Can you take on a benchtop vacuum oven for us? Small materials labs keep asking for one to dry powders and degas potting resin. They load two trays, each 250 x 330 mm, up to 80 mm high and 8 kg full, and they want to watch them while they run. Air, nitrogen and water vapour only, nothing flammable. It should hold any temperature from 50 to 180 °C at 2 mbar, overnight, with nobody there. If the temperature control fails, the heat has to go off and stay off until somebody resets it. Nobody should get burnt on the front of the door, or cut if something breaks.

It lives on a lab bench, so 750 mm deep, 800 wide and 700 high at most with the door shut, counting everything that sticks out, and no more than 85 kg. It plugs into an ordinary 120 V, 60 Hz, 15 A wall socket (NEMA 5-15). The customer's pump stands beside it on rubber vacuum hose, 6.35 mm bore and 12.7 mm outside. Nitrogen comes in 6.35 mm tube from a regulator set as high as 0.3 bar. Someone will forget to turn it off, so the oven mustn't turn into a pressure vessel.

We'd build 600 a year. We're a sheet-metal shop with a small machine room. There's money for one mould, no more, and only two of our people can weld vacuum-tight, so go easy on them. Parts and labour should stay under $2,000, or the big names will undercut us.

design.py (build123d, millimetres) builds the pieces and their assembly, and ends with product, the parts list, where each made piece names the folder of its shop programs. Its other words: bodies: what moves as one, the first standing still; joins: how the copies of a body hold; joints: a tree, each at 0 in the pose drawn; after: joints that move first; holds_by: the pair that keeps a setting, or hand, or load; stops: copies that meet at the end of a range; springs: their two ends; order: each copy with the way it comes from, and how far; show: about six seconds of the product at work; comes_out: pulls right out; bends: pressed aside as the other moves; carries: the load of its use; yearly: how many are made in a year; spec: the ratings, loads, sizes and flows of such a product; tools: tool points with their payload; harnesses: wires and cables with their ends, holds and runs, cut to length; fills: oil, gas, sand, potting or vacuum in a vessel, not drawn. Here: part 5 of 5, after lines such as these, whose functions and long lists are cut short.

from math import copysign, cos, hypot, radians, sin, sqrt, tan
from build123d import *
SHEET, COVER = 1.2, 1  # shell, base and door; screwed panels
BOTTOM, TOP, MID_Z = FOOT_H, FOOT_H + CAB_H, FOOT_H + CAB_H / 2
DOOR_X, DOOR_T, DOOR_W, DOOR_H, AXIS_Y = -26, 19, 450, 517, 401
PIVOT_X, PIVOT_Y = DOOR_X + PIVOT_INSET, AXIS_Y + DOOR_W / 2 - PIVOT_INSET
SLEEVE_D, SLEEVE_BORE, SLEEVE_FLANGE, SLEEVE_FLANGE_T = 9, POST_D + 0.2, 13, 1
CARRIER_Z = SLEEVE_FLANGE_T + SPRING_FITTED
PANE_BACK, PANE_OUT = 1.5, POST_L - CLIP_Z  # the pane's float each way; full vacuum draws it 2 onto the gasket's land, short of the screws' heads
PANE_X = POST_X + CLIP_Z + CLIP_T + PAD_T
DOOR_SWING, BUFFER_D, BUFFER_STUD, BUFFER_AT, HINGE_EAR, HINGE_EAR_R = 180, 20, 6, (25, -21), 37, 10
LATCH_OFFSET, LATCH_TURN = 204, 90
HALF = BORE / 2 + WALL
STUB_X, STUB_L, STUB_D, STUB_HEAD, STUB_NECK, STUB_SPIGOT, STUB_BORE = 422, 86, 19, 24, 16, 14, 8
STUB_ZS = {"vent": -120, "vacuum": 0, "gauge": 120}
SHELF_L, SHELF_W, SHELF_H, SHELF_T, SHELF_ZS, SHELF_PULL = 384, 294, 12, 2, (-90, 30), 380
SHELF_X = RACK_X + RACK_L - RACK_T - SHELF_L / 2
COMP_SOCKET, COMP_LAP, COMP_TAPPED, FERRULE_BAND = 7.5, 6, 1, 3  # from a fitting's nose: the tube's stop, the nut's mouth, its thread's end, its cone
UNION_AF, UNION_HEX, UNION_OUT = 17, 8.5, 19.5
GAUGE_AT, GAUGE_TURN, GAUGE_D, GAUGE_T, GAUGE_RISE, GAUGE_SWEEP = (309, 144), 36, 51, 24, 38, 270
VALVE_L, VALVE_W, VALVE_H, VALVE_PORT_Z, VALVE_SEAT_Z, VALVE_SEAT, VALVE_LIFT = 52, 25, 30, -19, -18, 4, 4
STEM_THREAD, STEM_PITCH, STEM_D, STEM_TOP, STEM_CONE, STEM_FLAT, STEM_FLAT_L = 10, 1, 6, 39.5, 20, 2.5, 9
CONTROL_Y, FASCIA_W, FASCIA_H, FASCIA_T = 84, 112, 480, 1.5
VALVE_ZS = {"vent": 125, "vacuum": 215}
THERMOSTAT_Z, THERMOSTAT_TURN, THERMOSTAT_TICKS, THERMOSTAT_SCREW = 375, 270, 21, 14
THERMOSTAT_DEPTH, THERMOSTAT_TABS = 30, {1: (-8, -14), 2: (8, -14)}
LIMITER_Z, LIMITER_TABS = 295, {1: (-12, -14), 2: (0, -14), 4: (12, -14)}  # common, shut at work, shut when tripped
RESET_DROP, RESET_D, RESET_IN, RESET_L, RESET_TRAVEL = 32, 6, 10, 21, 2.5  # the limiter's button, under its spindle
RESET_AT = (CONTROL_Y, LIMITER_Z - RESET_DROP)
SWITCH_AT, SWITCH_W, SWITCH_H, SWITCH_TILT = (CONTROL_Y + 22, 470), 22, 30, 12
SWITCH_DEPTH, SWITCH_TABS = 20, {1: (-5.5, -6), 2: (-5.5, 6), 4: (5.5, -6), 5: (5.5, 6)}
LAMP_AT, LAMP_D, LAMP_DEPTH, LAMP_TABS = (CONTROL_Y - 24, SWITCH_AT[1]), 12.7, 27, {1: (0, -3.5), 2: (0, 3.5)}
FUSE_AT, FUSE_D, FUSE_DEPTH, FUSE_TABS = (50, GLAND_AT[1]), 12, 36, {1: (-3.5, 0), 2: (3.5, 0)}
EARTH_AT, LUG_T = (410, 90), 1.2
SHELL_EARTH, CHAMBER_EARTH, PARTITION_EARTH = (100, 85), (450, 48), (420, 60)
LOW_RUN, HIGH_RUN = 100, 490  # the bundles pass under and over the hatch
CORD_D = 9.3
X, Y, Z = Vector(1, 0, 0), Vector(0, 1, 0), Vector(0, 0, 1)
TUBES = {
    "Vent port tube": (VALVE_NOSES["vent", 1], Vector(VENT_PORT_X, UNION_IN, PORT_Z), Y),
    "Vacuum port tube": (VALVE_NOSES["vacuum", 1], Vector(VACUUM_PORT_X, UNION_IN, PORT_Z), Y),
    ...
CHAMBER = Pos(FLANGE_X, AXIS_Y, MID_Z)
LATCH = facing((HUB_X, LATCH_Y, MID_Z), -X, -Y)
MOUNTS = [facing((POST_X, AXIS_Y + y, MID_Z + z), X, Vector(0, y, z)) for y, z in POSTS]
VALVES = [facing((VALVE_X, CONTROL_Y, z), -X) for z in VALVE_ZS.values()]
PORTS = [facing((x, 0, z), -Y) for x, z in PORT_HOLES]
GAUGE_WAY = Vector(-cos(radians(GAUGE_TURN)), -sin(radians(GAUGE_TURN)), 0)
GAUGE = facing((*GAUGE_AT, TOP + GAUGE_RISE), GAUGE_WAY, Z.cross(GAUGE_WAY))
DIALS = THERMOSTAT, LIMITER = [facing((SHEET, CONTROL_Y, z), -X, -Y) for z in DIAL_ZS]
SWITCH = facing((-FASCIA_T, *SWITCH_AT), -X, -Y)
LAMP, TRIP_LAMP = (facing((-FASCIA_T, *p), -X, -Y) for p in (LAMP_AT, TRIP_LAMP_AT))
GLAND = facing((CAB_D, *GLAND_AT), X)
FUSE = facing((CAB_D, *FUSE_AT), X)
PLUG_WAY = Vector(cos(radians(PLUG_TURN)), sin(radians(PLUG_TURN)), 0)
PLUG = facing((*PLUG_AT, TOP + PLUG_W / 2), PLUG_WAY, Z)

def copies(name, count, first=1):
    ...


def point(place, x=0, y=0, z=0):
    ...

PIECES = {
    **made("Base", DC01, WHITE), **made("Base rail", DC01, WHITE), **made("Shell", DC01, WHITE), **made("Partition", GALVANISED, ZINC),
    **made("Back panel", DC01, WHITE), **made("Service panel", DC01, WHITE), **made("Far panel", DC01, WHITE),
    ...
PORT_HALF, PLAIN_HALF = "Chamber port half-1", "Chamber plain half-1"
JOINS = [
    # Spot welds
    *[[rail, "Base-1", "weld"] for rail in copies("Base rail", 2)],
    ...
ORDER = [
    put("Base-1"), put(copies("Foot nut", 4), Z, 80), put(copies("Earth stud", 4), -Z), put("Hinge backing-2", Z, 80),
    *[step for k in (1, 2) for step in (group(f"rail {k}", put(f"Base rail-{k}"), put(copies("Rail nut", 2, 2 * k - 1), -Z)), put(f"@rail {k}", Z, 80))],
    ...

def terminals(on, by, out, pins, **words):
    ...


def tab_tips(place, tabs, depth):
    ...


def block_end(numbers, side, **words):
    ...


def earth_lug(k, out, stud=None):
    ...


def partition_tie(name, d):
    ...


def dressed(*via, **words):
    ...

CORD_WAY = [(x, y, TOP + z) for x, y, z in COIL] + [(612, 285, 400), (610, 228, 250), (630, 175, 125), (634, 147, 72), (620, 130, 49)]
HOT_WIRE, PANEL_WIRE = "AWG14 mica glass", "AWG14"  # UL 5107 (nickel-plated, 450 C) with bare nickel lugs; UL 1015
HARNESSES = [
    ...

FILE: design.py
    {"name": "Controls", "after": "Heat lamp-1",
     "ends": {"block": block_end((2, 3, 4, 9, 10, 11, 12), 1),
              "switch": terminals("Power switch-1", "spade 6.3", X, tab_tips(SWITCH, SWITCH_TABS, SWITCH_DEPTH)),
              "control": terminals("Control thermostat-1", "spade 6.3", X, tab_tips(THERMOSTAT, THERMOSTAT_TABS, THERMOSTAT_DEPTH)),
              "lamp": terminals("Heat lamp-1", "spade 4.8", X, tab_tips(LAMP, LAMP_TABS, LAMP_DEPTH)),
              "limiter": terminals("Safety limiter-1", "spade 6.3", X, tab_tips(LIMITER, LIMITER_TABS, THERMOSTAT_DEPTH)),
              "trip": terminals("Trip lamp-1", "spade 4.8", X, tab_tips(TRIP_LAMP, LAMP_TABS, LAMP_DEPTH))},
     "holds": {**{name: partition_tie(name, 11) for name in ("over", "riser", "rear", "middle", "front")}, "fork": {"at": [120, 100, 475], "along": list(X)}},
     "runs": [["block", 85, "over", 106, "riser"], dressed("riser", 94, (502, 159, HIGH_RUN - 12), "rear"), ["rear", 126, "middle", 126, "front"],
              dressed("front", 106, (160, 130, 483), "fork"), ["fork", 85, "switch"], ["fork", 90, "lamp"], dressed("fork", 149, (95, 90, 450), (88, CONTROL_Y, 380), "control"),
              ["fork", 100, "trip"], dressed("fork", 233, (98, 102, 455), (104, 100, 400), (98, CONTROL_Y + 4, 305), "limiter")],
     "wires": [["L1", "block.12", "switch.1", f"{PANEL_WIRE} black", 10],
               ["N", "block.11", "switch.4", f"{PANEL_WIRE} white", 10], ["N1", "switch.5", "block.4", f"{PANEL_WIRE} grey", 10],
               ["L2", "switch.2", "limiter.1", f"{PANEL_WIRE} brown", 10], ["LS", "limiter.2", "control.1", f"{PANEL_WIRE} violet", 10],
               ["L3", "control.2", "block.10", f"{PANEL_WIRE} orange", 10],
               ["LT", "limiter.4", "trip.1", f"{PANEL_WIRE} yellow", 0.01], ["N1", "block.2", "trip.2", f"{PANEL_WIRE} grey", 0.01],
               ["L5", "block.9", "lamp.1", f"{PANEL_WIRE} red", 0.01], ["N1", "block.3", "lamp.2", f"{PANEL_WIRE} grey", 0.01]]},
    {"name": "Mains cord", "after": "Mains plug-1",
     "ends": {"plug": {"on": "Mains plug-1", "by": "mould", "at": point(PLUG), "out": list(-PLUG_WAY)},
              "jacket": {"by": "strip", "at": point(GLAND, z=-25), "along": list(-X)},
              "earth": earth_lug(1, -X),
              "fuse": terminals("Fuse holder-1", "spade 6.3", -X, tab_tips(FUSE, FUSE_TABS, FUSE_DEPTH)),
              "block": block_end((11, 12), -1)},
     "holds": {"gland": {"by": "Cord gland-1", "at": point(GLAND, z=10), "along": list(X)}, "cord": partition_tie("cord", 7),
               "fork": {"at": point(GLAND, z=-62), "along": list(X)}},
     "runs": [["plug", 1965, *map(list, CORD_WAY), "gland"], ["gland", 35, "jacket"], {"via": ["jacket", 38, "fork"], "cover": "sleeve"},
              dressed("fork", 116, (485, 105, 46), (482, 68, 46), "fuse", cover="sleeve"), dressed("fork", 142, (495, 138, 62), (510, 155, 95), (538, 161, 125), "cord"), ["cord", 70, "block"],
              dressed("fork", 276, (470, 126, 60), (440, 75, 65), (385, 50, 55), (350, 62, 36), (358, EARTH_AT[1], 24), "earth")],
     "cables": [{"kind": "3x2.08 SJT mains cable black", "d": CORD_D, "from": "plug", "to": "jacket",
                 "cores": [["L", "1", "1", "black", 10], ["N", "2", "2", "white", 10], ["PE", "3", "3", "green", 0]]}],
     "wires": [["L", "jacket.1", "fuse.1", f"{PANEL_WIRE} black", 10], ["L1", "fuse.2", "block.12", f"{PANEL_WIRE} black", 10],
               ["N", "jacket.2", "block.11", f"{PANEL_WIRE} white", 10], ["PE", "jacket.3", "earth.1", f"{PANEL_WIRE} green"]]},
    {"name": "Shell bond", "after": "Shell screw-6", "ends": {"base": earth_lug(2, -X), "shell": earth_lug(5, -Z)},
     "runs": [dressed("base", 130, (80, SHELL_EARTH[0], 24), (62, SHELL_EARTH[0], 38), (20, SHELL_EARTH[0], 42), "shell")],
     "wires": [["PE", "base.1", "shell.1", f"{PANEL_WIRE} green"]]},
    {"name": "Chamber bond", "after": "Rail bolt-4", "ends": {"base": earth_lug(3, X), "support": earth_lug(7, -X, "Chamber earth stud-1")},
     "runs": [["base", 100, "support"]],
     "wires": [["PE", "base.1", "support.1", f"{PANEL_WIRE} PTFE green"]]},
    {"name": "Partition bond", "after": "Partition screw-2", "ends": {"base": earth_lug(4, X), "partition": earth_lug(6, -X)},
     "runs": [["base", 110, "partition"]],
     "wires": [["PE", "base.1", "partition.1", f"{PANEL_WIRE} green"]]},
]

VALVE_TURN = 360 * VALVE_LIFT / STEM_PITCH
OPEN = {"latch": LATCH_TURN, "door": 110}

product = {
    "name": "laboratory vacuum oven",
    "yearly": 600,
    "pieces": PIECES,
    "bodies": {
        "cabinet": ["Base-1"],
        "door": ["Door frame-1", "Safety shield-1", "Upper hinge block-1", "Lower hinge block-1", "Latch plate-1", "Latch pivot screw-1", "Latch pivot nut-1", "Latch wave washer-1", "Hinge washer-1",
                 *[c for name in ("Door stile", "Hinge bush", "Latch plate screw", "Latch plate nut") for c in copies(name, 2)],
                 *[c for name in ("Stile nut", "Stile washer", "Shield stud", "Shield washer", "Shield nut", "Block screw", "Pane spring", "Spring sleeve", "Pane screw") for c in copies(name, 4)]],
        "pane": ["Sealing pane-1", "Pane carrier-1", *[c for name in ("Pane pad", "Pane clip", "Clip stud", "Clip washer", "Clip nut") for c in copies(name, 4)]],
        "handle": ["Latch hub-1", "Latch stop pin-1", "Latch bolt-1", "Latch lever-1", "Latch grip-1"],
        "lower shelf": ["Shelf-1"],
        "upper shelf": ["Shelf-2", "Thermometer-1"],
        **{f"{name} stem": [f"Valve stem-{k}", f"Valve handle-{k}", f"Handle set screw-{k}"] for k, name in enumerate(VALVE_ZS, 1)},
        "knob": ["Thermostat spindle-1", "Thermostat knob-1", "Knob set screw-1"],
        "limiter knob": ["Limiter spindle-1", "Thermostat knob-2", "Knob set screw-2"],
        "reset button": ["Reset button-1"],
        "rocker": ["Switch rocker-1"],
        "pointer": ["Gauge pointer-1"],
    },
    "joins": JOINS,
    "joints": [
        {"name": "door", "type": "hinge", "on": "cabinet", "moves": "door", "at": [PIVOT_X, PIVOT_Y, MID_Z], "axis": [0, 0, -1], "range": [0, DOOR_SWING],
         "after": {"latch": LATCH_TURN}, "holds_by": "hand"},
        {"name": "latch", "type": "hinge", "on": "door", "moves": "handle", "at": point(LATCH), "axis": [1, 0, 0], "range": [0, LATCH_TURN],
         "holds_by": ["Latch wave washer-1", "Latch hub-1"]},
        # With the door shut the gasket ends the pane's way at 2; it reaches the screws' heads only with the door open
        {"name": "pane", "type": "slide", "on": "door", "moves": "pane", "at": [PANE_X, AXIS_Y, MID_Z], "axis": [1, 0, 0], "range": [-PANE_BACK, PANE_OUT]},
        *[{"name": name, "type": "slide", "on": "cabinet", "moves": name, "at": point(CHAMBER, SHELF_X, 0, z), "axis": [-1, 0, 0], "range": [0, SHELF_PULL],
           "after": OPEN, "comes_out": True} for name, z in zip(("lower shelf", "upper shelf"), SHELF_ZS)],
        *[{"name": f"{name} valve", "type": "screw", "on": "cabinet", "moves": f"{name} stem", "at": point(VALVES[k - 1]), "axis": [-1, 0, 0], "pitch": STEM_PITCH,
           "range": [0, VALVE_TURN], "holds_by": [f"Valve packing-{k}", f"Valve stem-{k}"]} for k, name in enumerate(VALVE_ZS, 1)],
        {"name": "thermostat", "type": "hinge", "on": "cabinet", "moves": "knob", "at": point(THERMOSTAT), "axis": [1, 0, 0], "range": [0, THERMOSTAT_TURN],
         "holds_by": ["Control thermostat-1", "Thermostat spindle-1"]},
        {"name": "limiter", "type": "hinge", "on": "cabinet", "moves": "limiter knob", "at": point(LIMITER), "axis": [1, 0, 0], "range": [0, THERMOSTAT_TURN],
         "holds_by": ["Safety limiter-1", "Limiter spindle-1"]},
        {"name": "reset", "type": "slide", "on": "cabinet", "moves": "reset button", "at": [SHEET, *RESET_AT], "axis": [1, 0, 0], "range": [0, RESET_TRAVEL],
         "holds_by": ["Safety limiter-1", "Reset button-1"]},
        {"name": "power", "type": "hinge", "on": "cabinet", "moves": "rocker", "at": point(SWITCH), "axis": [0, 1, 0], "range": [0, 2 * SWITCH_TILT],
         "holds_by": ["Power switch-1", "Switch rocker-1"]},
        {"name": "gauge", "type": "hinge", "on": "cabinet", "moves": "pointer", "at": point(GAUGE), "axis": list(GAUGE_WAY), "range": [0, GAUGE_SWEEP], "holds_by": "load"},
    ],
    "stops": [
        *[{"joint": "door", "at": DOOR_SWING, "between": ["Door frame-1", buffer]} for buffer in copies("Door buffer", 2)],
        *[{"joint": "latch", "at": at, "between": ["Latch stop pin-1", "Latch plate-1"]} for at in (0, LATCH_TURN)],
        {"joint": "pane", "at": PANE_OUT, "between": ["Pane carrier-1", "Pane screw-1"]},
        {"joint": "pane", "at": -PANE_BACK, "between": ["Pane carrier-1", "Spring sleeve-1"]},
        {"joint": "lower shelf", "at": 0, "between": ["Shelf-1", "Shelf rack-1"]},
        {"joint": "upper shelf", "at": 0, "between": ["Shelf-2", "Shelf rack-1"]},
        *[{"joint": f"{name} valve", "at": at, "between": [f"Valve stem-{k}", f"{seat}-{k}"]}
          for k, name in enumerate(VALVE_ZS, 1) for at, seat in ((0, "Valve body"), (VALVE_TURN, "Valve bonnet"))],
    ],
    "bends": [["Door gasket-1", "Sealing pane-1"]],
    "springs": [{"copy": f"Pane spring-{k}", "from": ["door", point(place, z=SLEEVE_FLANGE_T)], "to": ["pane", point(place, z=CARRIER_Z)]} for k, place in enumerate(MOUNTS, 1)],
    "harnesses": HARNESSES,
    "tools": [{"on": f"Shelf-{k}", "at": point(CHAMBER, SHELF_X, 0, z + SHELF_T), "payload_kg": 10} for k, z in enumerate(SHELF_ZS, 1)],
    "carries": [{"on": [shelf], "newtons": 100} for shelf in copies("Shelf", 2)],
    "order": ORDER,
    "show": [
        {"move": {"vent valve": 720}, "seconds": 0.6},
        {"move": {"latch": LATCH_TURN}, "seconds": 0.4},
        {"move": {"door": OPEN["door"]}, "seconds": 1},
        {"move": {"lower shelf": 220, "upper shelf": 130}, "seconds": 0.7},
        {"move": {"lower shelf": 0, "upper shelf": 0}, "seconds": 0.6},
        {"move": {"door": 0}, "seconds": 1},
        {"move": {"latch": 0, "vent valve": 0}, "seconds": 0.6},
        {"move": {"vacuum valve": 1080, "gauge": 260, "pane": 2}, "seconds": 1.2},
        {"move": {"power": 2 * SWITCH_TILT, "thermostat": 200, "limiter": 210}, "seconds": 0.6},
        {"light": True, "seconds": 0.6},
    ],
    "fills": [{"in": PORT_HALF, "of": "vacuum", "litres": 40}],
    "spec": {
        "size": [679, 701, 632],  # over handle, gland, ports, hinge ears and gauge
        "grams": 74000,
        "volts": 120, "watts": 1200, "range_c": [40, 200], "bake_c": 200, "mbar": 1.3,
        "hot": {heater: 320 for heater in copies("Strip heater", 4)},
        "vacuum": [PORT_HALF, PLAIN_HALF, "Chamber back-1", "Chamber flange-1", "Door gasket-1", "Sealing pane-1", "Shelf rack-1", *copies("Shelf", 2), *copies("Port stub", 3)],
        "wetted": [*[f"{name}-1" for name in TUBES], *[c for name in ("Valve body", "Valve stem", "Valve packing", "Bulkhead union") for c in copies(name, 2)]],
        "meets": ["air", "N2", "water vapour"],
        "loads": [{"on": "Sealing pane-1", "newtons": 11500, "way": [1, 0, 0], "at": [PANE_X, AXIS_Y, MID_Z]}, {"joint": "latch", "newtons": 150}, {"joint": "door", "newtons": 100}],
        "flows": [{"of": "air", "bar": 1, "in": point(port, z=UNION_OUT - COMP_SOCKET - 1), "out": point(CHAMBER, STUB_X, -HALF, STUB_ZS[name]),
                   "open": {f"{name} valve": VALVE_TURN}, "shut": {f"{name} valve": 0}} for name, port in zip(VALVE_ZS, PORTS)],
        "mates": [["Bulkhead union-1", "compression 1/4"], ["Hose nipple-1", "hose barb 1/4"], ["Gauge boss-1", "1/4 NPT"]],
    },
}
